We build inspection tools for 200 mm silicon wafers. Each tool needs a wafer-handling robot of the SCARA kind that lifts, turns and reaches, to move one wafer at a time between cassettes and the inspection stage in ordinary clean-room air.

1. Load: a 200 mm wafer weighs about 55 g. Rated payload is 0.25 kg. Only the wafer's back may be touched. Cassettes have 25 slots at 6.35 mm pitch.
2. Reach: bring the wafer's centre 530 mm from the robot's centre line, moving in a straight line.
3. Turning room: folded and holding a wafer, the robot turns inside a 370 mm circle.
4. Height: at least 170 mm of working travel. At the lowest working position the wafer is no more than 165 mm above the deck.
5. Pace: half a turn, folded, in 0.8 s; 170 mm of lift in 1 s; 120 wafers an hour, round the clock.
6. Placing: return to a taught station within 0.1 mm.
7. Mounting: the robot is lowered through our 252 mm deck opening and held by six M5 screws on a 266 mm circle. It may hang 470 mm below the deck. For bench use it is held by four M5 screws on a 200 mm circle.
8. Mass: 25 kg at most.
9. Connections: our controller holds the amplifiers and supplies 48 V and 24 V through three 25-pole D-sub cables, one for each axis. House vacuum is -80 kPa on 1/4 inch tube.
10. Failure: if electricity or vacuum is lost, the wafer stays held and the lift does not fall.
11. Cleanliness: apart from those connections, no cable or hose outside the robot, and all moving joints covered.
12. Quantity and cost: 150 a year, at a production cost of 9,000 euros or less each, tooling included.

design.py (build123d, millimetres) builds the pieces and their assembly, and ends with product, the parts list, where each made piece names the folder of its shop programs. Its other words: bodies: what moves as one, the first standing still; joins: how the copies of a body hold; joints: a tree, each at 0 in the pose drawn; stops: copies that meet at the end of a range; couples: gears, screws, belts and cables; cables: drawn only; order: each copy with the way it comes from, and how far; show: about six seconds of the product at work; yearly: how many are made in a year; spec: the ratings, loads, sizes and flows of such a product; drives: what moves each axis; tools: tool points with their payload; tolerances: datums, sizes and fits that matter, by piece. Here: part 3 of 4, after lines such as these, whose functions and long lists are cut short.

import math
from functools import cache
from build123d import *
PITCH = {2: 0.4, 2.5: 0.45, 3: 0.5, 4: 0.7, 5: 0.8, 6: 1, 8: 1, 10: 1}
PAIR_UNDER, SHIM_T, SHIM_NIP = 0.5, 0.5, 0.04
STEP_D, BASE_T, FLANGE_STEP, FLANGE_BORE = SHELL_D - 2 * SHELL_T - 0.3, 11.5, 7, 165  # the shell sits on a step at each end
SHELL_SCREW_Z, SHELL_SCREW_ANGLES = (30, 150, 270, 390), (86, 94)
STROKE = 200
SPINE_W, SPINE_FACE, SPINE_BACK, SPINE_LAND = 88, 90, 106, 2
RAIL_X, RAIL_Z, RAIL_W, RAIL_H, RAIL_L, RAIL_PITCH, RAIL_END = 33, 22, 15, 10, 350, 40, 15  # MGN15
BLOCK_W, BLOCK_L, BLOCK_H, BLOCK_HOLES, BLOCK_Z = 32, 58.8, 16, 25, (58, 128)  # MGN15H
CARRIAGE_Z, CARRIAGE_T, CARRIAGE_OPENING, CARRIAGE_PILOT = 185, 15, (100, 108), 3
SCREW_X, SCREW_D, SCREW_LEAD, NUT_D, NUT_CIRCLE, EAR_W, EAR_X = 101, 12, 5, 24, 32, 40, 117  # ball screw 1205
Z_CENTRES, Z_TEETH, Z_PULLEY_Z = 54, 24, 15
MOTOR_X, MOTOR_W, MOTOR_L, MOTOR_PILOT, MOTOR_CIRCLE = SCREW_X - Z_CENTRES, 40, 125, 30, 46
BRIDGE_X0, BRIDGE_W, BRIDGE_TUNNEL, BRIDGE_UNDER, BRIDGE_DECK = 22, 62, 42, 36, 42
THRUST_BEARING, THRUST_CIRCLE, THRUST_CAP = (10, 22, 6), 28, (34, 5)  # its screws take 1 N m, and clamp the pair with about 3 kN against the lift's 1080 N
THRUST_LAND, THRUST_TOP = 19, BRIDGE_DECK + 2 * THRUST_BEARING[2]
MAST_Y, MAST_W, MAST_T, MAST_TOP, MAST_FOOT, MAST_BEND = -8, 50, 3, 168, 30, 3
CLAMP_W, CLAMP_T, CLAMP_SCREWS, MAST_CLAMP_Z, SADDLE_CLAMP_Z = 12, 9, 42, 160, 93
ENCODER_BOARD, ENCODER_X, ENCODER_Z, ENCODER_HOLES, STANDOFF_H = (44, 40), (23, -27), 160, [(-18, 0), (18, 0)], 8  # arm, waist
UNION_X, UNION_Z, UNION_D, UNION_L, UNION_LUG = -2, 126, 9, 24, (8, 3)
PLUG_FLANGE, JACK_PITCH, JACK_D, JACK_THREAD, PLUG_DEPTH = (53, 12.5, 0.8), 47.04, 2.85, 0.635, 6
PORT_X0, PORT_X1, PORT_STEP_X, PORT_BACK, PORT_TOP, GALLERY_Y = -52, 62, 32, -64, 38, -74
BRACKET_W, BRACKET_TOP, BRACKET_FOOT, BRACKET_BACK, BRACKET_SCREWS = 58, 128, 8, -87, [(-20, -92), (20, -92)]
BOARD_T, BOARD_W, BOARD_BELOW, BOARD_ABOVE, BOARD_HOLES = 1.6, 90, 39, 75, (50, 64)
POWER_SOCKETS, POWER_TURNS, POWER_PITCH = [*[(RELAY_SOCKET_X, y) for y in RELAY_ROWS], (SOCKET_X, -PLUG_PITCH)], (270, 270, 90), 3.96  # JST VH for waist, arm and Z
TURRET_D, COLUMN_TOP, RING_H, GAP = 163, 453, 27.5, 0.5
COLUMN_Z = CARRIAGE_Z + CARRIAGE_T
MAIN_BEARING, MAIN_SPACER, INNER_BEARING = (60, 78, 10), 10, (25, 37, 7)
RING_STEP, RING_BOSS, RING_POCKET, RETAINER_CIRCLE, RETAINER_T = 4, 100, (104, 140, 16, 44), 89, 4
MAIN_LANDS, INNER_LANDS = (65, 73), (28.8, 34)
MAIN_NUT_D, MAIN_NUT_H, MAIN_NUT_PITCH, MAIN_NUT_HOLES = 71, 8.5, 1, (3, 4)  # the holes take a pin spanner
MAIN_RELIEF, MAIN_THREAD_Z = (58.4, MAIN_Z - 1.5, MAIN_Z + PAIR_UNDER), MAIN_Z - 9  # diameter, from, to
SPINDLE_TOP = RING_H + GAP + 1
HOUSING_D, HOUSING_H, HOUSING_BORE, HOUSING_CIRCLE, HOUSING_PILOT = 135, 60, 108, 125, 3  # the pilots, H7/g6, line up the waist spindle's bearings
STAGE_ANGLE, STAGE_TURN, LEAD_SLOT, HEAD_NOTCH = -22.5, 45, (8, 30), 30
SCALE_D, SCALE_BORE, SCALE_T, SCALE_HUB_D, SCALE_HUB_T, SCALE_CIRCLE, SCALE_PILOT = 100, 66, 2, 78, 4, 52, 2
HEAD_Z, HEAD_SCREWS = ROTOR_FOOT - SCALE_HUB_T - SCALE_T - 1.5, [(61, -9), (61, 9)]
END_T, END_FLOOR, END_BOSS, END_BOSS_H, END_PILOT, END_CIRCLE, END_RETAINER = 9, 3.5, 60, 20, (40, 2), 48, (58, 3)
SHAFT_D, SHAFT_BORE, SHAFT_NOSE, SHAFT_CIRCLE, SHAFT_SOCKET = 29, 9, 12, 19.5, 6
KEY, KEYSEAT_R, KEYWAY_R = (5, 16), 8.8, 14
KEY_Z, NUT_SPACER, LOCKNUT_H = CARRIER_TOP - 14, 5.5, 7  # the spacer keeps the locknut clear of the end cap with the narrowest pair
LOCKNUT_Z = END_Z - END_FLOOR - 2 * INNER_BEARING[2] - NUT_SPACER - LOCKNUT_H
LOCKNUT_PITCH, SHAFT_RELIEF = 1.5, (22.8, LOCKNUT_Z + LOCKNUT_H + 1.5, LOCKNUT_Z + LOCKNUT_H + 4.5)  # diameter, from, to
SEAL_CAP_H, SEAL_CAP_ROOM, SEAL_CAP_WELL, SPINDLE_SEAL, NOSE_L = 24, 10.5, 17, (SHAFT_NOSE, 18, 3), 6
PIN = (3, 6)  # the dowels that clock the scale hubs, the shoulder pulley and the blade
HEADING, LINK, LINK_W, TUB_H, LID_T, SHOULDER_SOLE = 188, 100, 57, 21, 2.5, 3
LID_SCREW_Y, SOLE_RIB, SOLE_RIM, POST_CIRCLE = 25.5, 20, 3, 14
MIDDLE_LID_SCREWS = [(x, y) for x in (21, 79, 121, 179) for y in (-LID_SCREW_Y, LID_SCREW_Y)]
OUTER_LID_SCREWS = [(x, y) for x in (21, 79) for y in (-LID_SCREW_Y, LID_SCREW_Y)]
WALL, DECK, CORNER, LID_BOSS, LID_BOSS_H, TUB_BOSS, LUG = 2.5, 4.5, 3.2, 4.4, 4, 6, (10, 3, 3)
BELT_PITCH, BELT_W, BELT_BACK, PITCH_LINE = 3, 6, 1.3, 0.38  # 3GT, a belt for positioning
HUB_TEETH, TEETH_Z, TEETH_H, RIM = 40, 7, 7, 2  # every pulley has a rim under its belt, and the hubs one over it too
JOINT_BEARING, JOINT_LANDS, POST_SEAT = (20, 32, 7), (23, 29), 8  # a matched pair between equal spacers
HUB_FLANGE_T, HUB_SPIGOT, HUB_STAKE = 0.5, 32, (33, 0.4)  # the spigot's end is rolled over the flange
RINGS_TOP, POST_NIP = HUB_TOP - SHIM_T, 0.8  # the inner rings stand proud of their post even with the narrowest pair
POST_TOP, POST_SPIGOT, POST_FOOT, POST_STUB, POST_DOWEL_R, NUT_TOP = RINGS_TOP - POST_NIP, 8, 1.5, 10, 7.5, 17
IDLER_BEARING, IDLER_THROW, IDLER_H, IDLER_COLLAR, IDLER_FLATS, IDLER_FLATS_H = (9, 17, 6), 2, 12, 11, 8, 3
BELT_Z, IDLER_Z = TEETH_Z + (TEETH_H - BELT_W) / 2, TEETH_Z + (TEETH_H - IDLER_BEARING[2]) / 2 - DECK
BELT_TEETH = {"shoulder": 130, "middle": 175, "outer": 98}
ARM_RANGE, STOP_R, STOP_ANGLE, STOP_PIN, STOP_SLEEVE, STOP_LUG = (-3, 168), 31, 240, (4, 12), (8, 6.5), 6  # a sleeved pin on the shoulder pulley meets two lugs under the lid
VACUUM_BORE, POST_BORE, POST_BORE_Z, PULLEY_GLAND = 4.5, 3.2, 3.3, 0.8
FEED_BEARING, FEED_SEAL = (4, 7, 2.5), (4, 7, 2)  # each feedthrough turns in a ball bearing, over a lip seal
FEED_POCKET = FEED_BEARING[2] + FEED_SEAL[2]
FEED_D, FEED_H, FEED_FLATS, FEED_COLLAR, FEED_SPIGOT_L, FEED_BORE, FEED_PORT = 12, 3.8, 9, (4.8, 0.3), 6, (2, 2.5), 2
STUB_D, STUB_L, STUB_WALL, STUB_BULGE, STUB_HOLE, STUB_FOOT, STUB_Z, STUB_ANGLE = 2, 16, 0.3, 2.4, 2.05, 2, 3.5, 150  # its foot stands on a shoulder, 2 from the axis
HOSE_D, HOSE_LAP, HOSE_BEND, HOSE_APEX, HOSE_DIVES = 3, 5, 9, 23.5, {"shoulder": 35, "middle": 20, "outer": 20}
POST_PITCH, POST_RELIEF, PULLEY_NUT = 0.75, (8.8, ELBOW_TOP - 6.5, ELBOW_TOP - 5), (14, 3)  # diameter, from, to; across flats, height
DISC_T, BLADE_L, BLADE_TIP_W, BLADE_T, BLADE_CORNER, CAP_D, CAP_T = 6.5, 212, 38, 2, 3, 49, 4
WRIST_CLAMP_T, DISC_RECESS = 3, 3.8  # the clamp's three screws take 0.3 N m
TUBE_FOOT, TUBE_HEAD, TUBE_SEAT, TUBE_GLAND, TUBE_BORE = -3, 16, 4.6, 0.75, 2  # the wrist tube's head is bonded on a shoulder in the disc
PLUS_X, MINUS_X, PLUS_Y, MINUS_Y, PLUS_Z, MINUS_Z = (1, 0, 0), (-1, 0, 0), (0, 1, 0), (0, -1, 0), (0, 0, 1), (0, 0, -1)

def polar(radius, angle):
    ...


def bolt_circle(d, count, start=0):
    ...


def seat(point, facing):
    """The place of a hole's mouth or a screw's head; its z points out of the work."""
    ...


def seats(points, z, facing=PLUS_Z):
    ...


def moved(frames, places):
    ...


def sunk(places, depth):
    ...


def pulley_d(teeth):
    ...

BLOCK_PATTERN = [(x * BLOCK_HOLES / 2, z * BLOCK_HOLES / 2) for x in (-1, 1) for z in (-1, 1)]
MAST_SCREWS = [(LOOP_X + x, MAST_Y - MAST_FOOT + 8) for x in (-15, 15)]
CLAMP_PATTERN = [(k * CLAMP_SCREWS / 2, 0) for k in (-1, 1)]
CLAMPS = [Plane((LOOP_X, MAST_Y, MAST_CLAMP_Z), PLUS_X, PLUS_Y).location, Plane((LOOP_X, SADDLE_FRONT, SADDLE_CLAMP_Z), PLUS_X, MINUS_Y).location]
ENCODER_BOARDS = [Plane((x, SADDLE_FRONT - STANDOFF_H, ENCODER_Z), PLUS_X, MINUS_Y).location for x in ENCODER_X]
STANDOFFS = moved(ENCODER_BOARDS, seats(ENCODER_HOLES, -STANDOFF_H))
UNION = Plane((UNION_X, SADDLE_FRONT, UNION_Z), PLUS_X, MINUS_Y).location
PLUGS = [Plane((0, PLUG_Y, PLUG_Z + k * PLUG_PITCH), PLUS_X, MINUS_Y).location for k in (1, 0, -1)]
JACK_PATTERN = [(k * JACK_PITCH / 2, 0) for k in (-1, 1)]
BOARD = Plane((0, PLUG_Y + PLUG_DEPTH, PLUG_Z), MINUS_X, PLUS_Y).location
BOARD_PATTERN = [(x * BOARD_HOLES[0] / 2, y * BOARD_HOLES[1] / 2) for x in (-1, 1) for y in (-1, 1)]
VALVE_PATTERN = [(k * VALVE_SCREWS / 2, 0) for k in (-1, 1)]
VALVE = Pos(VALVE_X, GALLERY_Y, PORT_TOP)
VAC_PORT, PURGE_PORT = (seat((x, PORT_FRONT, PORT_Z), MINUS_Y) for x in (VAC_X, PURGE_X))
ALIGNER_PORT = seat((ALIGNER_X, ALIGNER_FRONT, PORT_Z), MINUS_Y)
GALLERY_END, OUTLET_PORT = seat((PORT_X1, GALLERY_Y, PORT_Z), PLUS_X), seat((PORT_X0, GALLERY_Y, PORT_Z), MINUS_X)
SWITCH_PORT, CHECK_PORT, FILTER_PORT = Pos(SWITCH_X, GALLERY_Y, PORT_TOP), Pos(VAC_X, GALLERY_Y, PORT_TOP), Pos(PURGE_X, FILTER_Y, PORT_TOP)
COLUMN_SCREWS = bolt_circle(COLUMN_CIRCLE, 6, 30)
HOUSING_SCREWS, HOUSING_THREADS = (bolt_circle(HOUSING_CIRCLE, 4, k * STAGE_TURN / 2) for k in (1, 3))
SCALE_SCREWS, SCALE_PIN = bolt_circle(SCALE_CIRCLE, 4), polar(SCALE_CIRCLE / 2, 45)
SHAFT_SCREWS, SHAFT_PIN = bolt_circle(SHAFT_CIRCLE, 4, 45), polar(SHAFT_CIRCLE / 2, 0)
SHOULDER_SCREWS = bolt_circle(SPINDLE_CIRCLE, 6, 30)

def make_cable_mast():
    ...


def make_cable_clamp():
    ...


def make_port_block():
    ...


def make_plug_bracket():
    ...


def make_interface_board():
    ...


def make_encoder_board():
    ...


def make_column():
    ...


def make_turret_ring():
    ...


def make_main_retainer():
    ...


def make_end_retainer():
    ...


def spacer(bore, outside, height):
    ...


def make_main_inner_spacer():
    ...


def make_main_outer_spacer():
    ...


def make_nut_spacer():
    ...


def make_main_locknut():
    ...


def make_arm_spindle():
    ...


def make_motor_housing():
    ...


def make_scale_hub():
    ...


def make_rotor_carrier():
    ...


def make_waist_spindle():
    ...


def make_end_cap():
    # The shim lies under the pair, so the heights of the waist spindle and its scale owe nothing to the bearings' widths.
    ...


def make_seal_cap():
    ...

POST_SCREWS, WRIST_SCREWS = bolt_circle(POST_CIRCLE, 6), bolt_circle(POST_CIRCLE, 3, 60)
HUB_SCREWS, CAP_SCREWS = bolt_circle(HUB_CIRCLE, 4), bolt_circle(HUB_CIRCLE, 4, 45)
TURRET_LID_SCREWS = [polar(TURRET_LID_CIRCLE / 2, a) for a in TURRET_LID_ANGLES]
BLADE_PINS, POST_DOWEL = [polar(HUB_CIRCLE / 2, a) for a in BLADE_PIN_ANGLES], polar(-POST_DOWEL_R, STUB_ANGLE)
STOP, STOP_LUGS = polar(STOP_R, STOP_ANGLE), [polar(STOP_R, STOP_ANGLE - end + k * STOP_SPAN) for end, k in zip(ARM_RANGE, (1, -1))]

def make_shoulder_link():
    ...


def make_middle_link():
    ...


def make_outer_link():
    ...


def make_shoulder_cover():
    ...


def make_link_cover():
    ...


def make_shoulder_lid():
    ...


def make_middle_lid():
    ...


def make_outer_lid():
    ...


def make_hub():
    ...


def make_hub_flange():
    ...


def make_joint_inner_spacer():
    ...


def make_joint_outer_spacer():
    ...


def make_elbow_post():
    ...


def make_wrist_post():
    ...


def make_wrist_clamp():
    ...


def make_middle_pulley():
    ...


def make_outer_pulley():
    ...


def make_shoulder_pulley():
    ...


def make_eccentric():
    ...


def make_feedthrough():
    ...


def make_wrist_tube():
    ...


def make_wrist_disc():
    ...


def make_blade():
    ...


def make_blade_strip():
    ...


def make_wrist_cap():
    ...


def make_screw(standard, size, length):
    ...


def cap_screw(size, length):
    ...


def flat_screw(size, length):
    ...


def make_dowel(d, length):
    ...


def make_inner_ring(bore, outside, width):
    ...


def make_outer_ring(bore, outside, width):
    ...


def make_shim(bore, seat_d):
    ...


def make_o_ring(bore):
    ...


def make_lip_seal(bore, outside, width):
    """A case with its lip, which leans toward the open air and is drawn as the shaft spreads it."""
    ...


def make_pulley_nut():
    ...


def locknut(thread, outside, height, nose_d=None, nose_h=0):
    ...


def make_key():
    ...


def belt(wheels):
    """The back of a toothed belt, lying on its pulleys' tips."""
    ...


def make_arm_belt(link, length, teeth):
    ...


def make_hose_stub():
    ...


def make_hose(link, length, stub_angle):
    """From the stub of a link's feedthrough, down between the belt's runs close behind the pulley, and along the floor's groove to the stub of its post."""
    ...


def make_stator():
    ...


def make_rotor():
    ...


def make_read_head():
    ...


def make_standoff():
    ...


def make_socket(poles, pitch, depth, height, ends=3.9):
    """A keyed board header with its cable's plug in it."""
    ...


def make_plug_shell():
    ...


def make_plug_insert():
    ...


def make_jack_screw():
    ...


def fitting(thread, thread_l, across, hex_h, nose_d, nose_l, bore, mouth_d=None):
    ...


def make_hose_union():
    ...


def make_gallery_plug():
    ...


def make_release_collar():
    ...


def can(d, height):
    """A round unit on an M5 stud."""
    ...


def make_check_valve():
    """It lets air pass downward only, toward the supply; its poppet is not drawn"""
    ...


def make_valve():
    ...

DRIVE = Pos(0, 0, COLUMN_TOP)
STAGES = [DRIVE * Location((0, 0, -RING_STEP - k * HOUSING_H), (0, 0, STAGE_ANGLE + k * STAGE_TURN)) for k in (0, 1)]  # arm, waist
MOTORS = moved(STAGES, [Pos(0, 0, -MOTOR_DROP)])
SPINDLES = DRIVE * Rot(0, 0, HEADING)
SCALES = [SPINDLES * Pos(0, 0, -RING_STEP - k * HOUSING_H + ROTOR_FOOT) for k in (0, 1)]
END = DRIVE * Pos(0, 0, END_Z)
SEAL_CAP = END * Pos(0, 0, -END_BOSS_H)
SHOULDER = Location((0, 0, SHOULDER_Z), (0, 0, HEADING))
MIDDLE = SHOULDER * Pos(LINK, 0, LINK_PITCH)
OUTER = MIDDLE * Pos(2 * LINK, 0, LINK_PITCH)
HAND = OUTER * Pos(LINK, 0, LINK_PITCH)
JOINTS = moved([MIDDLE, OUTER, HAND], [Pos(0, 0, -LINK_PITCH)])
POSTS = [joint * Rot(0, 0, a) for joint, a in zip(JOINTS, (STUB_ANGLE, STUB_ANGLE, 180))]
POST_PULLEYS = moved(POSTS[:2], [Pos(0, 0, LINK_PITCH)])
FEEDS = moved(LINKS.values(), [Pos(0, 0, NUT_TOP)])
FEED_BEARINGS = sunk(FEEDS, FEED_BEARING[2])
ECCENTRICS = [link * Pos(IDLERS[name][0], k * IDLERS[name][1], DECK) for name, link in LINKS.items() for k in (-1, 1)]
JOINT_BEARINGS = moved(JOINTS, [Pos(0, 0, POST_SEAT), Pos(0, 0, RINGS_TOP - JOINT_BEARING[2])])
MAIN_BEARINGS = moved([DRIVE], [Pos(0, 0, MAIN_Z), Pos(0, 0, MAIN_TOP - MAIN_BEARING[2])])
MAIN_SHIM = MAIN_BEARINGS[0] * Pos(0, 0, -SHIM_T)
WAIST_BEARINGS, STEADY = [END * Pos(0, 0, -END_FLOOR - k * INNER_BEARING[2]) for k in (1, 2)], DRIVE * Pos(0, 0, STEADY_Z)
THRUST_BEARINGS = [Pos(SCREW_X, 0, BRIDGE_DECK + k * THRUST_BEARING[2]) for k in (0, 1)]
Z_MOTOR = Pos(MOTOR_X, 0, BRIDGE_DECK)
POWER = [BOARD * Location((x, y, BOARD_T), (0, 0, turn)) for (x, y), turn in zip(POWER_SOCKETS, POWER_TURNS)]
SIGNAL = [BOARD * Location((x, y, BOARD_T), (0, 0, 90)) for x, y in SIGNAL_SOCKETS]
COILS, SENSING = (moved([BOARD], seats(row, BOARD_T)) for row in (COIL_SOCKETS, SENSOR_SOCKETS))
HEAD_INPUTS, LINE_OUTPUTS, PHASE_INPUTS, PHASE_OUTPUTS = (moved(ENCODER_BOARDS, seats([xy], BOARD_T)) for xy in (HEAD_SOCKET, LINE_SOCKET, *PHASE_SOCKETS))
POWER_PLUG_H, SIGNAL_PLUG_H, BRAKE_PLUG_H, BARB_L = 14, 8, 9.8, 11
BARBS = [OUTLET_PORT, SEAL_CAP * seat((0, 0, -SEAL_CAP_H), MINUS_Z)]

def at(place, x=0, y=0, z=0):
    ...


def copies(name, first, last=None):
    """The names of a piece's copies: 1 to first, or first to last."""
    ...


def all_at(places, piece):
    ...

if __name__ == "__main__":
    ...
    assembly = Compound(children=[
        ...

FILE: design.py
        Pos(MOTOR_X, 0, Z_PULLEY_Z + 1.5) * belt([(x, 0, pulley_d(Z_TEETH) / 2) for x in (0, Z_CENTRES)]),  # Z belt-1
        make_cable_mast(),  # Cable mast-1
        *all_at(seats(MAST_SCREWS, BASE_T + MAST_T), cap_screw(4, 10)),  # Mast screw
        *all_at(CLAMPS, make_cable_clamp()),  # Cable clamp
        *all_at(moved(CLAMPS, seats(CLAMP_PATTERN, CLAMP_T)), cap_screw(3, 12)),  # Clamp screw
        make_port_block(),  # Port block-1
        GALLERY_END * make_gallery_plug(),  # Gallery plug-1
        VAC_PORT * fitting(10, 7, 13, 6, 12.5, 7, 4, 8.5),  # Vacuum fitting-1
        VAC_PORT * Pos(0, 0, 13) * make_release_collar(),  # Release collar-1
        ALIGNER_PORT * fitting(5, 4, 8, 3, 7.5, 5, 2.5, 5),  # Prealigner fitting-1
        *all_at(BARBS, fitting(5, 4, 7, 3, 3, BARB_L - 3, 1.8)),  # Hose barb
        FILTER_PORT * can(8, 14),  # Purge filter-1
        SWITCH_PORT * can(14, 24),  # Vacuum switch-1
        CHECK_PORT * Pos(0, 0, -0.2) * make_check_valve(),  # Check valve-1
        VALVE * make_valve(),  # Valve-1
        *all_at(moved([VALVE], seats(VALVE_PATTERN, 10)), cap_screw(3, 14)),  # Valve screw
        make_plug_bracket(),  # Plug bracket-1
        *all_at(seats(BRACKET_SCREWS, PORT_TOP + BRACKET_FOOT), cap_screw(4, 16)),  # Bracket screw
        *all_at(PLUGS, make_plug_shell()),  # Plug shell
        *all_at(PLUGS, make_plug_insert()),  # Plug insert
        *all_at(moved(PLUGS, seats(JACK_PATTERN, PLUG_FLANGE[2])), make_jack_screw()),  # Jack screw
        BOARD * make_interface_board(),  # Interface board-1
        *all_at(moved([BOARD], seats(BOARD_PATTERN, BOARD_T)) + moved(ENCODER_BOARDS, seats(ENCODER_HOLES, BOARD_T)), cap_screw(3, 6)),  # Board screw
        *all_at(POWER + PHASE_INPUTS + PHASE_OUTPUTS, make_socket(4, POWER_PITCH, 8.5, POWER_PLUG_H)),  # Motor socket
        *all_at(SIGNAL + LINE_OUTPUTS, make_socket(6, 2, 4.5, SIGNAL_PLUG_H)),  # Signal socket
        COILS[0] * make_socket(2, 2.5, 5.75, BRAKE_PLUG_H, ends=4.9),  # Brake socket-1
        COILS[1] * make_socket(2, 2, 4.5, SIGNAL_PLUG_H),  # Coil socket-1
        *all_at(SENSING, make_socket(3, 2, 4.5, SIGNAL_PLUG_H)),  # Sensor socket
        Pos(0, 0, COLUMN_Z) * make_column(),  # Column-1
        *all_at(seats(COLUMN_SCREWS, CARRIAGE_Z, MINUS_Z), cap_screw(3, 20)),  # Column screw
        DRIVE * make_turret_ring(),  # Turret ring-1
        *all_at(seats(COLUMN_SCREWS, COLUMN_TOP + 18), cap_screw(3, 25)),  # Ring screw
        *all_at(MAIN_BEARINGS, make_inner_ring(*MAIN_BEARING)),  # Main inner ring
        *all_at(MAIN_BEARINGS, make_outer_ring(*MAIN_BEARING)),  # Main outer ring
        MAIN_BEARINGS[0] * Pos(0, 0, MAIN_BEARING[2]) * make_main_inner_spacer(),  # Main inner spacer-1
        MAIN_BEARINGS[0] * Pos(0, 0, MAIN_BEARING[2]) * make_main_outer_spacer(),  # Main outer spacer-1
        MAIN_SHIM * make_shim(MAIN_LANDS[1], MAIN_BEARING[1]),  # Main shim-1
        MAIN_SHIM * Rot(180, 0, 0) * make_main_retainer(),  # Main retainer-1
        *all_at(moved([MAIN_SHIM], seats(bolt_circle(RETAINER_CIRCLE, 6), -RETAINER_T, MINUS_Z)), flat_screw(3, 10)),  # Main retainer screw
        SPINDLES * make_arm_spindle(),  # Arm spindle-1
        MAIN_BEARINGS[0] * make_main_locknut(),  # Main locknut-1
        *all_at(STAGES, make_motor_housing()),  # Motor housing
        *all_at(moved(STAGES, seats(HOUSING_SCREWS, 18 - HOUSING_H, MINUS_Z)), cap_screw(4, 50)),  # Housing screw
        *all_at(MOTORS, make_stator()),  # Stator
        *all_at(MOTORS, make_rotor()),  # Rotor
        *all_at(SCALES, make_scale_hub()),  # Scale hub
        *all_at(sunk(SCALES, SCALE_HUB_T + SCALE_T), spacer(SCALE_BORE, SCALE_D, SCALE_T)),  # Glass scale
        *all_at(moved(SCALES, seats(SCALE_SCREWS, -SCALE_HUB_T - SCALE_T, MINUS_Z)), cap_screw(3, 10)),  # Scale screw
        *all_at(moved(SCALES, seats([SCALE_PIN], -SCALE_PILOT - PIN[1] / 2)), make_dowel(*PIN)),  # Scale dowel
        *all_at(sunk(STAGES, -HEAD_Z), make_read_head()),  # Read head
        *all_at(moved(STAGES, seats(HEAD_SCREWS, HEAD_Z - 4, MINUS_Z)), cap_screw(3, 10)),  # Head screw
        SPINDLES * make_waist_spindle(),  # Waist spindle-1
        SPINDLES * Pos(KEYSEAT_R, 0, KEY_Z) * make_key(),  # Key-1
        SPINDLES * make_rotor_carrier(),  # Rotor carrier-1
        *all_at(WAIST_BEARINGS, make_inner_ring(*INNER_BEARING)),  # Waist inner ring
        *all_at(WAIST_BEARINGS, make_outer_ring(*INNER_BEARING)),  # Waist outer ring
        WAIST_BEARINGS[1] * Pos(0, 0, -SHIM_T) * make_shim(INNER_LANDS[1], INNER_BEARING[1]),  # Waist shim-1
        STEADY * make_inner_ring(*INNER_BEARING),  # Steady inner ring-1
        STEADY * make_outer_ring(*INNER_BEARING),  # Steady outer ring-1
        END * make_end_cap(),  # End cap-1
        *all_at(moved(STAGES[1:], seats(HOUSING_THREADS, -HOUSING_H - END_T, MINUS_Z)), cap_screw(4, 16)),  # End cap screw
        END * Pos(0, 0, -END_FLOOR) * make_end_retainer(),  # End retainer-1
        *all_at(moved([END], seats(bolt_circle(END_CIRCLE, 4), END_RETAINER[1] - END_FLOOR)), flat_screw(3, 10)),  # End retainer screw
        DRIVE * Pos(0, 0, LOCKNUT_Z + LOCKNUT_H) * make_nut_spacer(),  # Nut spacer-1
        DRIVE * Pos(0, 0, LOCKNUT_Z) * locknut(INNER_BEARING[0], 38, LOCKNUT_H),  # Spindle locknut-1
        SEAL_CAP * make_seal_cap(),  # Seal cap-1
        *all_at(moved([SEAL_CAP], seats(bolt_circle(END_CIRCLE, 4, 45), -SEAL_CAP_H, MINUS_Z)), cap_screw(3, 30)),  # Seal cap screw
        SEAL_CAP * Pos(0, 0, -SEAL_CAP_ROOM - SPINDLE_SEAL[2]) * make_lip_seal(*SPINDLE_SEAL),  # Spindle seal-1
        DRIVE * Pos(0, 0, SPINDLE_TOP + SHAFT_SOCKET + PULLEY_GLAND / 2) * make_o_ring(SHAFT_NOSE),  # Pulley seal-1
        SPINDLES * Pos(*SHAFT_PIN, SPINDLE_TOP + SHAFT_SOCKET - PIN[1] / 2) * make_dowel(*PIN),  # Waist dowel-1
        *all_at(STANDOFFS, make_standoff()),  # Standoff
        *all_at(ENCODER_BOARDS, make_encoder_board()),  # Encoder board
        *all_at(HEAD_INPUTS, make_socket(4, 2, 4.5, SIGNAL_PLUG_H)),  # Head socket
        UNION * make_hose_union(),  # Hose union-1
        UNION * Pos(UNION_LUG[0], 0, UNION_LUG[1]) * cap_screw(3, 8),  # Union screw-1
        SHOULDER * make_shoulder_link(),  # Shoulder link-1
        *all_at(moved([SHOULDER], seats(SHOULDER_SCREWS, DECK)), flat_screw(4, 12)),  # Shoulder screw
        SHOULDER * make_shoulder_pulley(),  # Shoulder pulley-1
        *all_at(moved([SHOULDER], seats(SHAFT_SCREWS, TEETH_Z + TEETH_H - 3.2)), cap_screw(3, 12)),  # Pulley screw
        SHOULDER * Pos(*STOP, TEETH_Z + TEETH_H + STOP_SLEEVE[1] - STOP_PIN[1]) * make_dowel(*STOP_PIN),  # Stop pin-1
        SHOULDER * Pos(*STOP, TEETH_Z + TEETH_H) * spacer(STOP_PIN[0] - 0.1, *STOP_SLEEVE),  # Stop sleeve-1
        SHOULDER * Pos(0, 0, TUB_H) * make_shoulder_lid(),  # Shoulder lid-1
        *all_at(moved([SHOULDER], seats(TURRET_LID_SCREWS, TUB_H + LID_T)), flat_screw(2.5, 8)),  # Turret lid screw
        MIDDLE * make_middle_link(),  # Middle link-1
        MIDDLE * Pos(0, 0, TUB_H) * make_middle_lid(),  # Middle lid-1
        OUTER * make_outer_link(),  # Outer link-1
        OUTER * Pos(0, 0, TUB_H) * make_outer_lid(),  # Outer lid-1
        *all_at(moved([MIDDLE], seats(MIDDLE_LID_SCREWS, 2.2, MINUS_Z)) + moved([OUTER], seats(OUTER_LID_SCREWS, 2.2, MINUS_Z)), cap_screw(2, 18)),  # Lid screw
        JOINTS[0] * Pos(0, 0, TUB_H) * make_shoulder_cover(),  # Shoulder cover-1
        *all_at(sunk(JOINTS[1:], -TUB_H), make_link_cover()),  # Link cover
        *all_at(moved(JOINTS, [seat((LID_SCREW_Y, 0, 2.2), MINUS_Z)]), cap_screw(2, 18)),  # Cover screw
        *all_at(POSTS[:2], make_elbow_post()),  # Elbow post
        *all_at(moved(JOINTS[:1], seats(POST_SCREWS, -SHOULDER_SOLE, MINUS_Z)) + moved(JOINTS[1:2], seats(POST_SCREWS, 0, MINUS_Z)), make_screw("ISO7380", 2.5, 14)),  # Post screw
        *all_at(moved(JOINTS[:2], seats([POST_DOWEL], POST_SEAT - 3)), make_dowel(2, 6)),  # Post dowel
        POSTS[2] * make_wrist_post(),  # Wrist post-1
        POSTS[2] * Pos(0, 0, RINGS_TOP) * make_wrist_clamp(),  # Wrist clamp-1
        *all_at(moved(POSTS[2:], seats(WRIST_SCREWS, RINGS_TOP + WRIST_CLAMP_T)), flat_screw(2.5, 25)),  # Wrist screw
        *all_at(JOINTS, make_hub()),  # Hub
        *all_at(sunk(JOINTS, HUB_FLANGE_T - TEETH_Z), make_hub_flange()),  # Hub flange
        *all_at(JOINT_BEARINGS, make_inner_ring(*JOINT_BEARING)),  # Joint inner ring
        *all_at(JOINT_BEARINGS, make_outer_ring(*JOINT_BEARING)),  # Joint outer ring
        *all_at(sunk(JOINTS, -POST_SEAT - JOINT_BEARING[2]), make_joint_inner_spacer()),  # Joint inner spacer
        *all_at(sunk(JOINTS, -POST_SEAT - JOINT_BEARING[2]), make_joint_outer_spacer()),  # Joint outer spacer
        *all_at(sunk(JOINTS, -RINGS_TOP), make_shim(JOINT_LANDS[1], JOINT_BEARING[1])),  # Joint shim
        *all_at(moved([MIDDLE, OUTER], seats(HUB_SCREWS, DECK)), flat_screw(3, 10)),  # Hub screw
        *all_at(moved(POSTS[:2], [Pos(POST_DOWEL_R, 0, POST_TOP - 3)]), make_dowel(2, 6)),  # Pulley dowel
        POST_PULLEYS[0] * make_middle_pulley(),  # Middle pulley-1
        POST_PULLEYS[1] * make_outer_pulley(),  # Outer pulley-1
        *all_at(sunk(POST_PULLEYS, -TEETH_Z - TEETH_H), make_pulley_nut()),  # Pulley nut
        SHOULDER * Pos(0, 0, BELT_Z) * make_arm_belt("shoulder", LINK, 2 * HUB_TEETH),  # Shoulder belt-1
        MIDDLE * Pos(0, 0, BELT_Z) * make_arm_belt("middle", 2 * LINK, HUB_TEETH),  # Middle belt-1
        OUTER * Pos(0, 0, BELT_Z) * make_arm_belt("outer", LINK, HUB_TEETH // 2),  # Outer belt-1
        *all_at(ECCENTRICS, make_eccentric()),  # Eccentric
        *all_at(sunk(ECCENTRICS, -IDLER_Z), make_inner_ring(*IDLER_BEARING)),  # Idler inner ring
        *all_at(sunk(ECCENTRICS, -IDLER_Z), make_outer_ring(*IDLER_BEARING)),  # Idler outer ring
        *all_at(moved(ECCENTRICS, [Pos(IDLER_THROW, 0, IDLER_H)]), cap_screw(3, 16)),  # Idler screw
        *all_at(FEEDS, make_feedthrough()),  # Feedthrough
        *all_at(FEED_BEARINGS, make_inner_ring(*FEED_BEARING)),  # Feed inner ring
        *all_at(FEED_BEARINGS, make_outer_ring(*FEED_BEARING)),  # Feed outer ring
        *all_at(sunk(FEEDS, FEED_POCKET) + [POSTS[2] * Pos(0, 0, POST_TOP - FEED_SEAL[2])], make_lip_seal(*FEED_SEAL)),  # Vacuum seal
        HAND * Pos(0, 0, DISC_T - TUBE_GLAND / 2) * make_o_ring(FEED_SEAL[0]),  # Wrist seal-1
        *all_at(moved(FEEDS, [seat((STUB_FOOT, 0, FEED_PORT), PLUS_X)]) + moved(POSTS, [seat((STUB_FOOT, 0, STUB_Z), PLUS_X)]), make_hose_stub()),  # Hose stub
        SHOULDER * make_hose("shoulder", LINK, STUB_ANGLE),  # Shoulder hose-1
        MIDDLE * make_hose("middle", 2 * LINK, STUB_ANGLE),  # Middle hose-1
        OUTER * make_hose("outer", LINK, 180),  # Outer hose-1
        HAND * make_wrist_disc(),  # Wrist disc-1
        *all_at(moved([HAND], seats(HUB_SCREWS, DISC_T)), flat_screw(3, 12)),  # Disc screw
        HAND * make_wrist_tube(),  # Wrist tube-1
        *all_at(moved([HAND], seats(BLADE_PINS, DISC_T + BLADE_T - 0.2 - PIN[1])), make_dowel(*PIN)),  # Blade dowel
        HAND * Pos(0, 0, DISC_T) * make_blade(),  # Blade-1
        HAND * Pos(0, 0, DISC_T) * make_blade_strip(),  # Blade strip-1
        HAND * Pos(0, 0, DISC_T + BLADE_T) * make_wrist_cap(),  # Wrist cap-1
        *all_at(moved([HAND], seats(CAP_SCREWS, DISC_T + BLADE_T + CAP_T)), flat_screw(3, 10)),  # Cap screw
    ])


# The product


def made(name, material, finish):
    return {name: {"folder": name.lower().replace(" ", "_"), "material": material, "finish": finish}}


def thread(male, d, start, end, pitch=None):
    return {"male": male, "d": d, "pitch": pitch or PITCH[d], "from": list(start), "to": list(end)}


def stud(d, length):
    return [thread(True, d, (0, 0, 0), (0, 0, -length))]


def put(names, way=PLUS_Z, travel=30, **more):
    return {"put": [names] if isinstance(names, str) else names, "from": list(way), "travel": travel, **more}


def group(name, steps, way=PLUS_Z, travel=30):
    return [{"group": name, "steps": steps}, put("@" + name, way, travel)]


def start(name):
    return {"put": [name]}


def laid(name):
    return {"put": [name], "in_place": "threaded"}  # a hose is bent to its way and pushed over two stubs, a belt is worked over its pulleys' flanges


def rings(bearing, k):
    return [f"{bearing} inner ring-{k}", f"{bearing} outer ring-{k}"]


ALUMINIUM, SHEET_ALUMINIUM, STAINLESS, SHEET_STEEL, ACETAL = "aluminium 6061-T6", "aluminium 5052-H32", "stainless steel 303", "stainless steel 304", "acetal (POM)"
BLACK, HARD = "black anodised", "grey anodised"
BLACK_PIECES = ["Base", "Flange", "Column", "Turret ring", "Shoulder link", "Shoulder lid", "Middle link", "Middle lid", "Outer link", "Outer lid", "Shoulder cover", "Link cover",
                "Wrist disc", "Port block", "Plug bracket"]

PLAIN_PIECES = ["Spine", "Pillar", "Drive bridge", "Thrust cap", "Saddle", "Carriage plate", "Main retainer", "End retainer", "Motor housing", "Scale hub", "Rotor carrier", "End cap", "Seal cap",
                "Main locknut"]
TOOTHED_PIECES = ["Hub", "Shoulder pulley", "Middle pulley", "Outer pulley"]
STAINLESS_PIECES = ["Arm spindle", "Waist spindle", "Main inner spacer", "Main outer spacer", "Nut spacer", "Wrist clamp", "Joint inner spacer", "Joint outer spacer", "Eccentric",
                    "Wrist cap", "Wrist tube"]
BRAZED_PIECES = ["Elbow post", "Wrist post", "Feedthrough"]
SHEET_PIECES = ["Shell", "Limit flag", "Blade strip", "Hub flange"]
# Screws and nuts on parts that turn or ride on the arm are set in medium thread-locker, which no join lists
SCREWS = {"ISO4762 M2x18": ["Lid", "Cover"], "ISO4762 M3x6": ["Flag", "Board"], "ISO4762 M3x8": ["Union"], "ISO4762 M3x10": ["Scale", "Head"],
          "ISO4762 M3x12": ["Rail", "Block", "Thrust", "Clamp", "Pulley"], "ISO4762 M3x14": ["Valve"], "ISO4762 M3x16": ["Idler"], "ISO4762 M3x20": ["Column"], "ISO4762 M3x25": ["Ring"], "ISO4762 M3x30": ["Seal cap"],
          "ISO4762 M4x10": ["Mast"], "ISO4762 M4x12": ["Foot", "Motor"], "ISO4762 M4x16": ["Bracket", "End cap"], "ISO4762 M4x20": ["Nut"], "ISO4762 M4x50": ["Housing"],
          "ISO4762 M5x20": ["Saddle"], "ISO4762 M6x16": ["Base"], "ISO4762 M6x25": ["Flange"], "ISO7380 M2.5x14": ["Post"], "ISO7380 M3x5": ["Shell"], "ISO7380 M3x8": ["Sensor"], "ISO4026 M3x4": ["Set"],
          "ISO10642 M2.5x8": ["Turret lid"], "ISO10642 M2.5x25": ["Wrist"], "ISO10642 M3x10": ["Main retainer", "End retainer", "Hub", "Cap"], "ISO10642 M3x12": ["Disc"],
          "ISO10642 M3x8": ["Hatch"], "ISO10642 M4x12": ["Shoulder"]}
BEARINGS = {"Steady": "BEARING 6805", "Idler": "shielded ball bearing 638/9 9x17x6", "Feed": "shielded ball bearing MR74 4x7x2.5",
            **{use: f"angular-contact ball bearing {size}, matched for a preloaded back-to-back pair"
               for use, size in (("Thrust", "71900 10x22x6"), ("Joint", "71804 20x32x7"), ("Waist", "71805 25x37x7"), ("Main", "71812 60x78x10"))}}
GUIDE, BALL_SCREW = "linear guide MGN15, 350 mm rail with two MGN15H blocks", "ball screw 12x5 with flanged nut and machined ends"
SERVO = "brushless servo motor 40 mm 48 V 100 W 0.32 N m with multiturn absolute encoder (BiSS-C) and 24 V power-off brake"
TORQUE_MOTOR = "frameless torque motor 115x14 48 V, 3 ohm, 1.2 N m at 2 A, 3 N m peak at 5 A"
D_SUB, PUSH_IN = "D-sub 25 male plug for boards, 5 A a pin", "push-in fitting M10x1 for 1/4 in tube, with seal"
STEEL, RACE_STEEL = {"material": "steel C45", "finish": "steel"}, {"material": "bearing steel 100Cr6", "finish": "steel"}

pieces = {
    **{k: v for name in BLACK_PIECES for k, v in made(name, ALUMINIUM, BLACK).items()},
    **{k: v for name in PLAIN_PIECES for k, v in made(name, ALUMINIUM, "aluminium").items()},
    **{k: v for name in STAINLESS_PIECES for k, v in made(name, STAINLESS, "stainless steel").items()},
    **{k: v for name in BRAZED_PIECES for k, v in made(name, SHEET_STEEL, "stainless steel").items()},
    **{k: v for name in SHEET_PIECES for k, v in made(name, SHEET_STEEL, "brushed stainless steel").items()},
    **{k: v for name in TOOTHED_PIECES for k, v in made(name, ALUMINIUM, HARD).items()},
    **made("Blade", "stainless steel 420", "brushed stainless steel"), **made("Belt hatch", SHEET_ALUMINIUM, BLACK),
    **made("Cable mast", SHEET_ALUMINIUM, "aluminium"), **made("Seam strip", SHEET_ALUMINIUM, "aluminium"),
    **made("Cable clamp", ACETAL, "black plastic"),
    **made("Interface board", "FR4", "black plastic"), **made("Encoder board", "FR4", "green plastic"),
    **{f"{use} screw": {"bought": size, "finish": "blackened steel" if use in ("Lid", "Cover", "Post", "Idler", "Turret lid") else "stainless steel"} for size, uses in SCREWS.items() for use in uses},
    **{f"{use} {ring} ring": {"bought": name, **RACE_STEEL} for use, name in BEARINGS.items() for ring in ("inner", "outer")},
    **{f"{link.title()} belt": {"bought": f"toothed belt {teeth * BELT_PITCH}-3GT-6, corded polyurethane", "material": "TPU", "finish": "black rubber"}
       for link, teeth in {"z": Z_TEETH + 2 * Z_CENTRES // BELT_PITCH, **BELT_TEETH}.items()},
    **{f"{link} hose": {"bought": "polyurethane vacuum hose 3x2", "material": "TPU", "finish": "blue plastic", "tube": HOSE_D} for link in ("Shoulder", "Middle", "Outer")},
    **{f"{use} socket": {"bought": name, "material": "PA6", "finish": "white plastic"} for use, name in (
        ("Motor", "JST VH 4-pole header and plug, 10 A"), ("Signal", "JST PH 6-pole header and plug"), ("Head", "JST PH 4-pole header and plug"),
        ("Sensor", "JST PH 3-pole header and plug"), ("Coil", "JST PH 2-pole header and plug, 2 A"), ("Brake", "JST XH 2-pole header and plug, 3 A"))},
    **{f"{use} dowel": {"bought": f"ISO2338 {size}"} for size, uses in (("4x12", ["Frame"]), ("3x6", ["Scale", "Waist", "Blade"]), ("2x6", ["Pulley", "Post"])) for use in uses},
    **{f"{use} shim": {"bought": f"precision shim ring {bore}x{seat_d}x{SHIM_T}, with thinner ones to suit in steps of 0.02", "material": SHEET_STEEL, "finish": "stainless steel"}
       for use, bore, seat_d in (("Thrust", THRUST_LAND, THRUST_BEARING[1]), ("Joint", JOINT_LANDS[1], JOINT_BEARING[1]),
                                 ("Main", MAIN_LANDS[1], MAIN_BEARING[1]), ("Waist", INNER_LANDS[1], INNER_BEARING[1]))},
    "Stop pin": {"bought": "ISO2338 4x12"}, "Stop sleeve": {"bought": "polyurethane sleeve 8x4x6.5", "material": "TPU", "finish": "black rubber"},
    "Pulley nut": {"bought": f"thin hexagon nut M{POST_STUB}x{POST_PITCH}, 14 across flats", "material": STAINLESS, "finish": "stainless steel",
                   "threads": [thread(False, POST_STUB, (0, 0, 0), (0, 0, PULLEY_NUT[1]), POST_PITCH)]},
    "Gallery plug": {"bought": "pipe plug DIN 906 M8x1, coated with sealant", **STEEL, "threads": stud(8, 8)},
    "Hose stub": {"bought": "bulged tubulation 2x0.3x16", "material": SHEET_STEEL, "finish": "stainless steel"},
    **{name: {"bought": f"PTFE rotary lip seal {size} in a steel case", "material": "PTFE", "finish": "grey plastic"} for name, size in (("Vacuum seal", "4x7x2"), ("Spindle seal", "12x18x3"))},
    "Wrist seal": {"bought": "ORING 4x1"}, "Pulley seal": {"bought": "ORING 12x1"}, "Key": {"bought": "parallel key DIN 6885 A 5x5x16", **STEEL},
    "Screw locknut": {"bought": "bearing locknut M10x1 with nose and locking screw", **STEEL, "threads": [thread(False, 10, (0, 0, 0), (0, 0, 6))]},
    "Spindle locknut": {"bought": "locknut KM5 M25x1.5", **STEEL, "threads": [thread(False, 25, (0, 0, 0), (0, 0, LOCKNUT_H), LOCKNUT_PITCH)]},
    "Rail": {"bought": GUIDE, **RACE_STEEL, "grams": 370},
    "Guide block": {"bought": GUIDE, **RACE_STEEL, "grams": 92, "threads": [thread(False, 3, (x, -BLOCK_H, z), (x, 4 - BLOCK_H, z)) for x, z in BLOCK_PATTERN]},
    "Ball screw": {"bought": BALL_SCREW, **RACE_STEEL, "grams": 320, "threads": [thread(True, 10, (0, 0, BRIDGE_UNDER - 4), (0, 0, BRIDGE_DECK - 1))]},
    "Ball nut": {"bought": BALL_SCREW, **RACE_STEEL, "grams": 130},
    "Z motor": {"bought": SERVO, "material": ALUMINIUM, "finish": "black paint", "grams": 680, "threads": [thread(False, 4, (x, y, 0), (x, y, 8)) for x, y in bolt_circle(MOTOR_CIRCLE, 4, 45)]},
    "Z rotor": {"bought": SERVO, **STEEL, "grams": 33},
    "Z pulley": {"bought": "timing pulley 24-3GT-6, bore 8", "material": ALUMINIUM, "finish": "aluminium", "threads": [thread(False, 3, (8, 0, 12.5), (4, 0, 12.5))]},
    "Buffer": {"bought": "rubber buffer 12x15 on an M4 stud", "material": "rubber", "finish": "black rubber", "threads": stud(4, 6)},
    "Limit sensor": {"bought": "slotted optical sensor 5 V 15 mA, NPN", "material": "PC", "finish": "black plastic", "grams": 5},
    "Stator": {"bought": TORQUE_MOTOR, "material": "electrical steel M270-35A", "finish": "copper", "grams": 600},  # with its copper winding
    "Rotor": {"bought": TORQUE_MOTOR, **STEEL, "grams": 270},  # with its neodymium magnets
    "Glass scale": {"bought": "glass encoder ring 100x66x2 with an absolute code track", "material": "glass", "finish": "clear", "grams": 22},
    "Read head": {"bought": "absolute optical encoder read head 5 V 100 mA, 22 bits, BiSS-C", "material": "PC", "finish": "black plastic", "grams": 12},
    "Standoff": {"bought": "hexagon standoff M3x8, male to female", "material": "brass C360", "finish": "brass", "threads": stud(3, 5) + [thread(False, 3, (0, 0, STANDOFF_H), (0, 0, STANDOFF_H - 6))]},
    "Plug shell": {"bought": D_SUB, "material": "steel DC01", "finish": "nickel", "grams": 5},
    "Plug insert": {"bought": D_SUB, "material": "PBT-GF30", "finish": "#2a2118 plastic", "grams": 7},
    "Jack screw": {"bought": "D-sub jack screw 4-40", "material": "brass C360", "finish": "nickel", "threads": [thread(True, JACK_D, (0, 0, 0), (0, 0, -5), JACK_THREAD)]},
    "Vacuum fitting": {"bought": PUSH_IN, "material": "PBT-GF30", "finish": "black plastic", "threads": stud(10, 7)},
    "Release collar": {"bought": PUSH_IN, "material": ACETAL, "finish": "#c0281e plastic"},
    "Prealigner fitting": {"bought": "self-sealing miniature coupling M5, with gasket", "material": "brass C360", "finish": "nickel", "threads": stud(5, 4)},
    "Hose barb": {"bought": "hose barb M5 for 4x2.5 hose, with gasket", "material": "brass C360", "finish": "nickel", "threads": stud(5, 4)},
    "Hose union": {"bought": "push-in union for 4 mm hose, with mounting lug", "material": "PBT-GF30", "finish": "white plastic"},
    "Purge filter": {"bought": "sintered filter M5", "material": "sintered bronze", "finish": "brass", "threads": stud(5, 4)},
    "Vacuum switch": {"bought": "vacuum switch M5, 5 V, set to -50 kPa, with gasket", "material": "PBT-GF30", "finish": "grey plastic", "grams": 12, "threads": stud(5, 4)},
    "Check valve": {"bought": "press-in cartridge check valve 5x6 for vacuum, soft seat, opens at 2 kPa", "material": STAINLESS, "finish": "stainless steel"},
    "Valve": {"bought": "3/2 solenoid valve for vacuum, normally open, 24 V 1 W, with gasket", "material": "PBT-GF30", "finish": "white plastic", "grams": 30},
}
pieces["Hub"]["set"] = True
pieces["Arm spindle"]["threads"] = [thread(True, MAIN_BEARING[0], (0, 0, MAIN_THREAD_Z), (0, 0, MAIN_RELIEF[1]), MAIN_NUT_PITCH)]
pieces["Main locknut"]["threads"] = [thread(False, MAIN_BEARING[0], (0, 0, -MAIN_NUT_H), (0, 0, 0), MAIN_NUT_PITCH)]

bodies = {
    "frame": [],
    "carriage": ["Saddle-1", "Carriage plate-1", "Buffer-2", "Limit flag-1", "Ball nut-1", "Cable clamp-2", "Column-1", "Turret ring-1", "Main outer spacer-1", "Main retainer-1", "End cap-1",
                 "Main shim-1", "Waist shim-1", "End retainer-1", "Seal cap-1", "Spindle seal-1", "Hose barb-2", "Hose union-1", "Union screw-1", *copies("Guide block", 4), *copies("Block screw", 16), *copies("Frame dowel", 5, 6),
                 *copies("Saddle screw", 3), *copies("Flag screw", 2), *copies("Nut screw", 4), *copies("Clamp screw", 3, 4), *copies("Column screw", 6), *copies("Ring screw", 6),
                 *copies("Main outer ring", 2), *copies("Main retainer screw", 6), *copies("Motor housing", 2), *copies("Housing screw", 8), *copies("Stator", 2), *copies("Read head", 2),
                 *copies("Head screw", 4), *copies("Waist outer ring", 2), *copies("End cap screw", 4), *copies("End retainer screw", 4), *copies("Seal cap screw", 4),
                 *copies("Standoff", 4), *copies("Encoder board", 2), *copies("Board screw", 5, 8), *copies("Head socket", 2), *copies("Signal socket", 4, 5), *copies("Motor socket", 4, 7)],
    "lift screw": ["Ball screw-1", "Screw locknut-1", "Z pulley-1", "Set screw-1", *copies("Thrust inner ring", 2)],
    "lift motor": ["Z rotor-1", "Z pulley-2", "Set screw-2"],
    "waist": ["Waist spindle-1", "Key-1", "Rotor carrier-1", "Rotor-2", "Scale hub-2", "Scale dowel-2", "Glass scale-2", "Nut spacer-1", "Spindle locknut-1", "Pulley seal-1", "Waist dowel-1",
              "Shoulder pulley-1", "Stop pin-1", "Stop sleeve-1", "Vacuum seal-1", "Feed outer ring-1", "Steady inner ring-1", *copies("Scale screw", 5, 8), *copies("Waist inner ring", 2),
              *copies("Pulley screw", 4)],
    "shoulder link": ["Arm spindle-1", "Main locknut-1", "Main inner spacer-1", "Rotor-1", "Scale hub-1", "Scale dowel-1", "Glass scale-1", "Steady outer ring-1", "Shoulder cover-1",
                      "Middle pulley-1", *copies("Scale screw", 4), *copies("Main inner ring", 2), *copies("Shoulder screw", 6), *copies("Turret lid screw", 5)],
    "middle link": ["Outer pulley-1", "Link cover-1", *copies("Lid screw", 8), *copies("Hub screw", 4)],
    "outer link": ["Wrist clamp-1", "Link cover-2", *copies("Wrist screw", 3), *copies("Lid screw", 9, 12), *copies("Hub screw", 5, 8)],
    "hand": ["Wrist disc-1", "Wrist tube-1", "Wrist seal-1", "Blade-1", "Blade strip-1", "Wrist cap-1", *copies("Blade dowel", 2), *copies("Disc screw", 4), *copies("Cap screw", 4)],
}
# The ranges of lift and arm are from buffer to buffer, overtravel included. The waist could turn without end; its range is the controller's
joints = [
    {"name": "lift", "type": "slide", "on": "frame", "moves": "carriage", "at": [0, SPINE_FACE - RAIL_H, sum(BLOCK_Z) / 2], "axis": PLUS_Z, "range": [0, STROKE]},
    {"name": "lift screw", "type": "hinge", "on": "frame", "moves": "lift screw", "at": at(THRUST_BEARINGS[1]), "axis": PLUS_Z},
    {"name": "lift motor", "type": "hinge", "on": "frame", "moves": "lift motor", "at": at(Z_MOTOR), "axis": PLUS_Z},
    {"name": "waist", "type": "hinge", "on": "carriage", "moves": "waist", "at": at(WAIST_BEARINGS[0]), "axis": PLUS_Z, "range": [-360, 360]},
    {"name": "arm", "type": "hinge", "on": "waist", "moves": "shoulder link", "at": at(STEADY), "axis": PLUS_Z, "range": list(ARM_RANGE)},
]
couples = [
    {"follows": "lift screw", "drive": "lift", "ratio": -360 / SCREW_LEAD, "between": ["Ball screw-1", "Ball nut-1"], "unit": True},
    {"follows": "lift motor", "drive": "lift screw", "ratio": 1, "between": ["Z pulley-2", "Z pulley-1"], "belt": "Z belt-1"},
]
INTERFACE_SOCKETS = copies("Motor socket", 3) + copies("Signal socket", 3) + ["Brake socket-1", "Coil socket-1"] + copies("Sensor socket", 3)
ENCODER_SOCKETS = {k: [f"Head socket-{k}", f"Signal socket-{k + 3}", f"Motor socket-{k + 3}", f"Motor socket-{k + 5}"] for k in (1, 2)}
# Dowels (m6 in H7, all but the scale dowels) and the steady and feed bearings are light presses, drawn at their nominal sizes
joins = [*[[f"Frame dowel-{k}", name, "press"] for dowels, name in (((1, 2, 3, 4), "Spine-1"), ((5, 6), "Saddle-1"), ((7, 8), "Base-1")) for k in dowels],
         ["Scale dowel-1", "Arm spindle-1", "press"], ["Scale dowel-2", "Rotor carrier-1", "press"], ["Waist dowel-1", "Waist spindle-1", "press"],
         *[[name, "Wrist disc-1", "press"] for name in copies("Blade dowel", 2)], ["Stop pin-1", "Shoulder pulley-1", "press"], ["Stop sleeve-1", "Stop pin-1", "press"],
         ["Steady inner ring-1", "Waist spindle-1", "press"], ["Spindle seal-1", "Seal cap-1", "press"], ["Check valve-1", "Port block-1", "press"],
         ["Vacuum seal-1", "Shoulder pulley-1", "press"], ["Feed outer ring-1", "Shoulder pulley-1", "press"],
         ["Wrist tube-1", "Wrist disc-1", "glue"], ["Blade strip-1", "Blade-1", "glue"],
         ["Release collar-1", "Vacuum fitting-1", "press"],  # sold clipped into its fitting
         *[[f"{name}-{k}", f"{seat_in}-{k}", "glue"] for name, seat_in in (("Stator", "Motor housing"), ("Rotor", "Scale hub"), ("Glass scale", "Scale hub")) for k in (1, 2)],
         *[[name, "Interface board-1", "solder"] for name in copies("Plug insert", 3) + INTERFACE_SOCKETS],
         *[[name, f"Encoder board-{k}", "solder"] for k in (1, 2) for name in ENCODER_SOCKETS[k]]]

# Each belt's driving pulley stands still while its link swings round it, so the next joint turns against the one before.
CHAIN = [("Shoulder", "arm", "first elbow", -2, "middle link", "Elbow post-1"), ("Middle", "first elbow", "second elbow", -1, "outer link", "Elbow post-2"),
         ("Outer", "second elbow", "wrist", -0.5, "hand", "Wrist post-1")]
for k, (link, drive, joint, ratio, carried, post) in enumerate(CHAIN, 1):
    body, pair = f"{link.lower()} link", (2 * k - 1, 2 * k)
    bodies[body] += [f"{link} link-1", f"{link} lid-1", f"{link} belt-1", f"{link} hose-1", f"Feedthrough-{k}", f"Feed inner ring-{k}", f"Hose stub-{k}", f"Hose stub-{k + 3}", f"Cover screw-{k}",
                     post, f"Vacuum seal-{k + 1}", f"Joint inner spacer-{k}", *[name for piece in ("Joint inner ring", "Eccentric", "Idler inner ring", "Idler screw") for name in copies(piece, *pair)]]
    bodies[carried] += [f"Hub-{k}", f"Hub flange-{k}", f"Joint outer spacer-{k}", f"Joint shim-{k}", *copies("Joint outer ring", *pair)]
    joints.append({"name": joint, "type": "hinge", "on": body, "moves": carried, "at": at(JOINTS[k - 1], z=(POST_SEAT + RINGS_TOP) / 2), "axis": PLUS_Z})
    couples.append({"follows": joint, "drive": drive, "ratio": ratio, "between": [f"Hub-{k}", f"{link} pulley-1"], "belt": f"{link} belt-1"})
    joins += [[f"Hose stub-{k}", f"Feedthrough-{k}", "braze"], [f"Hose stub-{k + 3}", post, "braze"], *[[f"{link} hose-1", f"Hose stub-{n}", "press"] for n in (k, k + 3)],
              [f"Vacuum seal-{k + 1}", post, "press"], [f"Hub-{k}", f"Hub flange-{k}", "stake"]]
    if k < 3:
        bodies[body] += [f"Feed outer ring-{k + 1}", f"Pulley dowel-{k}", f"Post dowel-{k}", f"Pulley nut-{k}", *copies("Post screw", 6 * k - 5, 6 * k)]
        joins += [[f"{name}-{n}", post, "press"] for name, n in (("Pulley dowel", k), ("Post dowel", k), ("Feed outer ring", k + 1))]
    for n in pair:
        bodies[f"idler {n}"] = [f"Idler outer ring-{n}"]
        joints.append({"name": f"idler {n}", "type": "hinge", "on": body, "moves": f"idler {n}", "at": at(ECCENTRICS[n - 1], z=IDLER_Z + IDLER_BEARING[2] / 2), "axis": PLUS_Z})
        joins.append([f"Idler inner ring-{n}", f"Eccentric-{n}", "glue"])


def link_steps(k, link, post, cover):
    """Fills a link, and covers its joint. The stubs are furnace-brazed into the bare post and feedthrough.
    The belt is laid round the hub and goes down with it, for it cannot pass between a fitted hub and the link's wall."""
    pair, stub_way = (2 * k - 1, 2 * k), (*polar(1, HEADING + (STUB_ANGLE if k < 3 else 180)), 0)
    elbow = [put(rings("Feed", k + 1)), put(f"Pulley dowel-{k}"), put(f"Post dowel-{k}", MINUS_Z)] if k < 3 else []
    return [
        {"group": f"{link} brazed post", "steps": [start(post), put(f"Hose stub-{k + 3}", stub_way)]},
        *group(f"{link} post", [start(f"@{link} brazed post"), put(f"Vacuum seal-{k + 1}"), *elbow]),
        *([put(copies("Post screw", 6 * k - 5, 6 * k), MINUS_Z, 20)] if k < 3 else []),
        *group(f"{link} feedthrough", [start(f"Feedthrough-{k}"), put(f"Hose stub-{k}", (*polar(1, HEADING), 0))]),
        laid(f"{link} hose-1"),
        *group(f"{link} hub", [start(f"Hub-{k}"), put(f"Hub flange-{k}", MINUS_Z), put(rings("Joint", pair[0])), put([f"Joint inner spacer-{k}", f"Joint outer spacer-{k}"]),
                               put(rings("Joint", pair[1])), put(f"Joint shim-{k}"), laid(f"{link} belt-1")], travel=45),
        *[step for n in pair for step in group(f"idler {n}", [start(f"Eccentric-{n}"), put(rings("Idler", n))])],
        put(copies("Idler screw", *pair)),
        *([put("Wrist clamp-1"), put(copies("Wrist screw", 3))] if k == 3 else []),
        put(cover), put(f"Cover screw-{k}", MINUS_Z, 25),
    ]


def housing_group(k, way, travel):
    return group(f"housing {k}", [start(f"Motor housing-{k}"), put(f"Stator-{k}", PLUS_Z, 50)], way, travel)


services = [
    start("Port block-1"), put("Check valve-1"), put("Gallery plug-1", PLUS_X), put("Hose barb-1", MINUS_X), put(["Vacuum fitting-1", "Release collar-1"], MINUS_Y),
    put("Prealigner fitting-1", MINUS_Y), put("Plug bracket-1"), put(copies("Bracket screw", 2)),
    *group("interface", [start("Interface board-1"), put(INTERFACE_SOCKETS, PLUS_Y), *[put([f"Plug shell-{k}", f"Plug insert-{k}"], MINUS_Y) for k in (1, 2, 3)]], PLUS_Z, 90),
    put(copies("Jack screw", 6), MINUS_Y), put(copies("Board screw", 4), PLUS_Y), put(["Purge filter-1", "Vacuum switch-1"]), put("Valve-1"), put(copies("Valve screw", 2)),
]
# The loop is laid into each of its two clamps before that is closed.
guides = [
    start("Spine-1"), put(copies("Frame dowel", 2), MINUS_Z), put(copies("Frame dowel", 3, 4)), put(copies("Rail", 2), MINUS_Y), put(copies("Rail screw", 18), MINUS_Y),
    put(["Guide block-1", "Guide block-3"], MINUS_Z, 80), put(["Guide block-2", "Guide block-4"], PLUS_Z, 330),
    put("Saddle-1", MINUS_Y), put(copies("Block screw", 16), MINUS_Y), put(copies("Frame dowel", 5, 6)), put("Limit flag-1", MINUS_X), put(copies("Flag screw", 2), MINUS_X),
    put(copies("Limit sensor", 2), PLUS_Y), put(copies("Sensor screw", 4), MINUS_X), put(copies("Standoff", 4), MINUS_Y),
    *[step for k in (1, 2) for step in group(f"encoder {k}", [start(f"Encoder board-{k}"), put(ENCODER_SOCKETS[k], MINUS_Y)], MINUS_Y)], put(copies("Board screw", 5, 8), MINUS_Y),
    put("Hose union-1", MINUS_Y), put("Union screw-1", MINUS_Y), put("Cable clamp-2", MINUS_Y), put(copies("Clamp screw", 3, 4), MINUS_Y),
]
lift_drive = [
    start("Drive bridge-1"), put(rings("Thrust", 1)), put(rings("Thrust", 2)), put("Thrust shim-1"), put("Thrust cap-1"), put(copies("Thrust screw", 4)),
    put(["Ball screw-1", "Ball nut-1"], PLUS_Z, 60), put("Screw locknut-1", MINUS_Z), put("Z pulley-1", MINUS_Z), put("Set screw-1", PLUS_X), put(["Z motor-1", "Z rotor-1"], PLUS_Z, 40),
    put("Z pulley-2", MINUS_Z), put("Set screw-2", MINUS_X), laid("Z belt-1"), put(copies("Motor screw", 4), MINUS_Z),
]
# In both motors the spindle is locked in its bearings and the stator is screwed down first; the rotor comes last, led by its sleeve.
waist_drive = [
    start("Waist spindle-1"), put("Waist dowel-1"), put("Key-1", (*polar(1, HEADING), 0)),
    *group("carrier", [start("Rotor carrier-1"), put("Scale dowel-2", MINUS_Z), *group("scale 2", [start("Scale hub-2"), put("Glass scale-2", MINUS_Z)], MINUS_Z, 60),
                       put(copies("Scale screw", 5, 8), MINUS_Z)], MINUS_Z, 100),
    *group("end cap", [start("End cap-1"), put("Waist shim-1"), put(rings("Waist", 2)), put(rings("Waist", 1)), put("End retainer-1"), put(copies("End retainer screw", 4))], MINUS_Z, 50),
    put("Nut spacer-1", MINUS_Z), put("Spindle locknut-1", MINUS_Z), *housing_group(2, PLUS_Z, 180), put(copies("End cap screw", 4), MINUS_Z), put("Rotor-2", PLUS_Z, 160),
    put("Read head-2", (*polar(1, STAGE_ANGLE + STAGE_TURN), 0), 40), put(copies("Head screw", 3, 4), MINUS_Z),
]
rotary_drive = [
    start("Turret ring-1"), put(rings("Main", 2), MINUS_Z, 50), put(["Main inner spacer-1", "Main outer spacer-1"], MINUS_Z), put(rings("Main", 1), MINUS_Z), put("Main shim-1", MINUS_Z),
    put("Main retainer-1", MINUS_Z), put(copies("Main retainer screw", 6), MINUS_Z),
    *group("arm spindle", [start("Arm spindle-1"), put("Scale dowel-1", MINUS_Z)], PLUS_Z, 90), put("Main locknut-1", MINUS_Z, 50),
    *housing_group(1, MINUS_Z, 70), put(copies("Housing screw", 4), MINUS_Z, 80),
    *group("arm rotor", [start("Scale hub-1"), put("Rotor-1"), put("Glass scale-1", MINUS_Z)], MINUS_Z, 60), put(copies("Scale screw", 4), MINUS_Z),
    put("Read head-1", MINUS_Z), put(copies("Head screw", 2), MINUS_Z),
    *group("waist drive", waist_drive, MINUS_Z, 120), put(copies("Housing screw", 5, 8), MINUS_Z, 80),
    put(rings("Steady", 1)),  # pressed on while the waist spindle's foot is still bare, and stands on a hollow anvil
    *group("seal cap", [start("Seal cap-1"), put("Spindle seal-1"), put("Hose barb-2", MINUS_Z)], MINUS_Z), put(copies("Seal cap screw", 4), MINUS_Z, 40),
]
# The arm is built on the bench. With it held straight, each belt's two idlers set its tension and the next link's angle; then the lids go on.
arm = [
    start("Shoulder link-1"), *group("shoulder pulley", [start("Shoulder pulley-1"), put("Vacuum seal-1"), put(rings("Feed", 1)), put("Stop pin-1"), put("Stop sleeve-1")]),
    *link_steps(1, "Shoulder", "Elbow post-1", "Shoulder cover-1"),
    put("Middle link-1"), put(copies("Hub screw", 4)), put("Middle pulley-1"), put("Pulley nut-1"), *link_steps(2, "Middle", "Elbow post-2", "Link cover-1"),
    put("Outer link-1"), put(copies("Hub screw", 5, 8)), put("Outer pulley-1"), put("Pulley nut-2"), *link_steps(3, "Outer", "Wrist post-1", "Link cover-2"),
    *group("wrist disc", [start("Wrist disc-1"), put("Wrist tube-1"), put(copies("Blade dowel", 2))]), put(copies("Disc screw", 4)), put("Wrist seal-1"),
    *group("blade", [start("Blade-1"), put("Blade strip-1", MINUS_Z)]), put("Wrist cap-1"), put(copies("Cap screw", 4)),
    put("Middle lid-1"), put("Outer lid-1"), put(copies("Lid screw", 12), MINUS_Z, 22),
]
order = [
    start("Base-1"), put(copies("Frame dowel", 7, 8)), put("Buffer-1"),
    *group("services", services), *group("guides", guides), *group("lift drive", lift_drive), put(copies("Foot screw", 6), MINUS_Z),
    put("Belt hatch-1", MINUS_Z), put(copies("Hatch screw", 2), MINUS_Z),
    put(copies("Pillar", 2)), put(copies("Base screw", 4), MINUS_Z),
    *group("mast", [start("Cable mast-1"), put("Cable clamp-1", PLUS_Y), put(copies("Clamp screw", 2), PLUS_Y)]), put(copies("Mast screw", 2)),
    *group("column", [start("Carriage plate-1"), put("Buffer-2"), put("Column-1"), put(copies("Column screw", 6), MINUS_Z)], PLUS_Z, 260),
    put(copies("Saddle screw", 3), PLUS_Z, 290), put(copies("Nut screw", 4), MINUS_Z),  # the nut is tightened at the foot of the stroke, where the screw centres it
    *group("rotary drive", rotary_drive, PLUS_Z, 200), put(copies("Ring screw", 6)),  # its four leads and its hose hang out under the column, and are plugged in at the saddle
    {"group": "shell", "steps": [start("Shell-1"), put("Seam strip-1", MINUS_Y),
                                 *[put(copies("Shell screw", 4 * k + 1, 4 * k + 4), (*polar(1, a), 0)) for k, a in enumerate(SHELL_SCREW_ANGLES)]]},
    {"put": ["@shell"], "path": [[0, 0, 3.8], [0, -4.2, 0], [0, 0, 490]]},
    put("Flange-1", PLUS_Z, 90), put(copies("Flange screw", 4)),
    put("Pulley seal-1"), *group("arm", arm), put(copies("Shoulder screw", 6)), put(copies("Pulley screw", 4)),  # the shoulder belt is tightened now
    put("Shoulder lid-1"), put(copies("Turret lid screw", 5)),
]
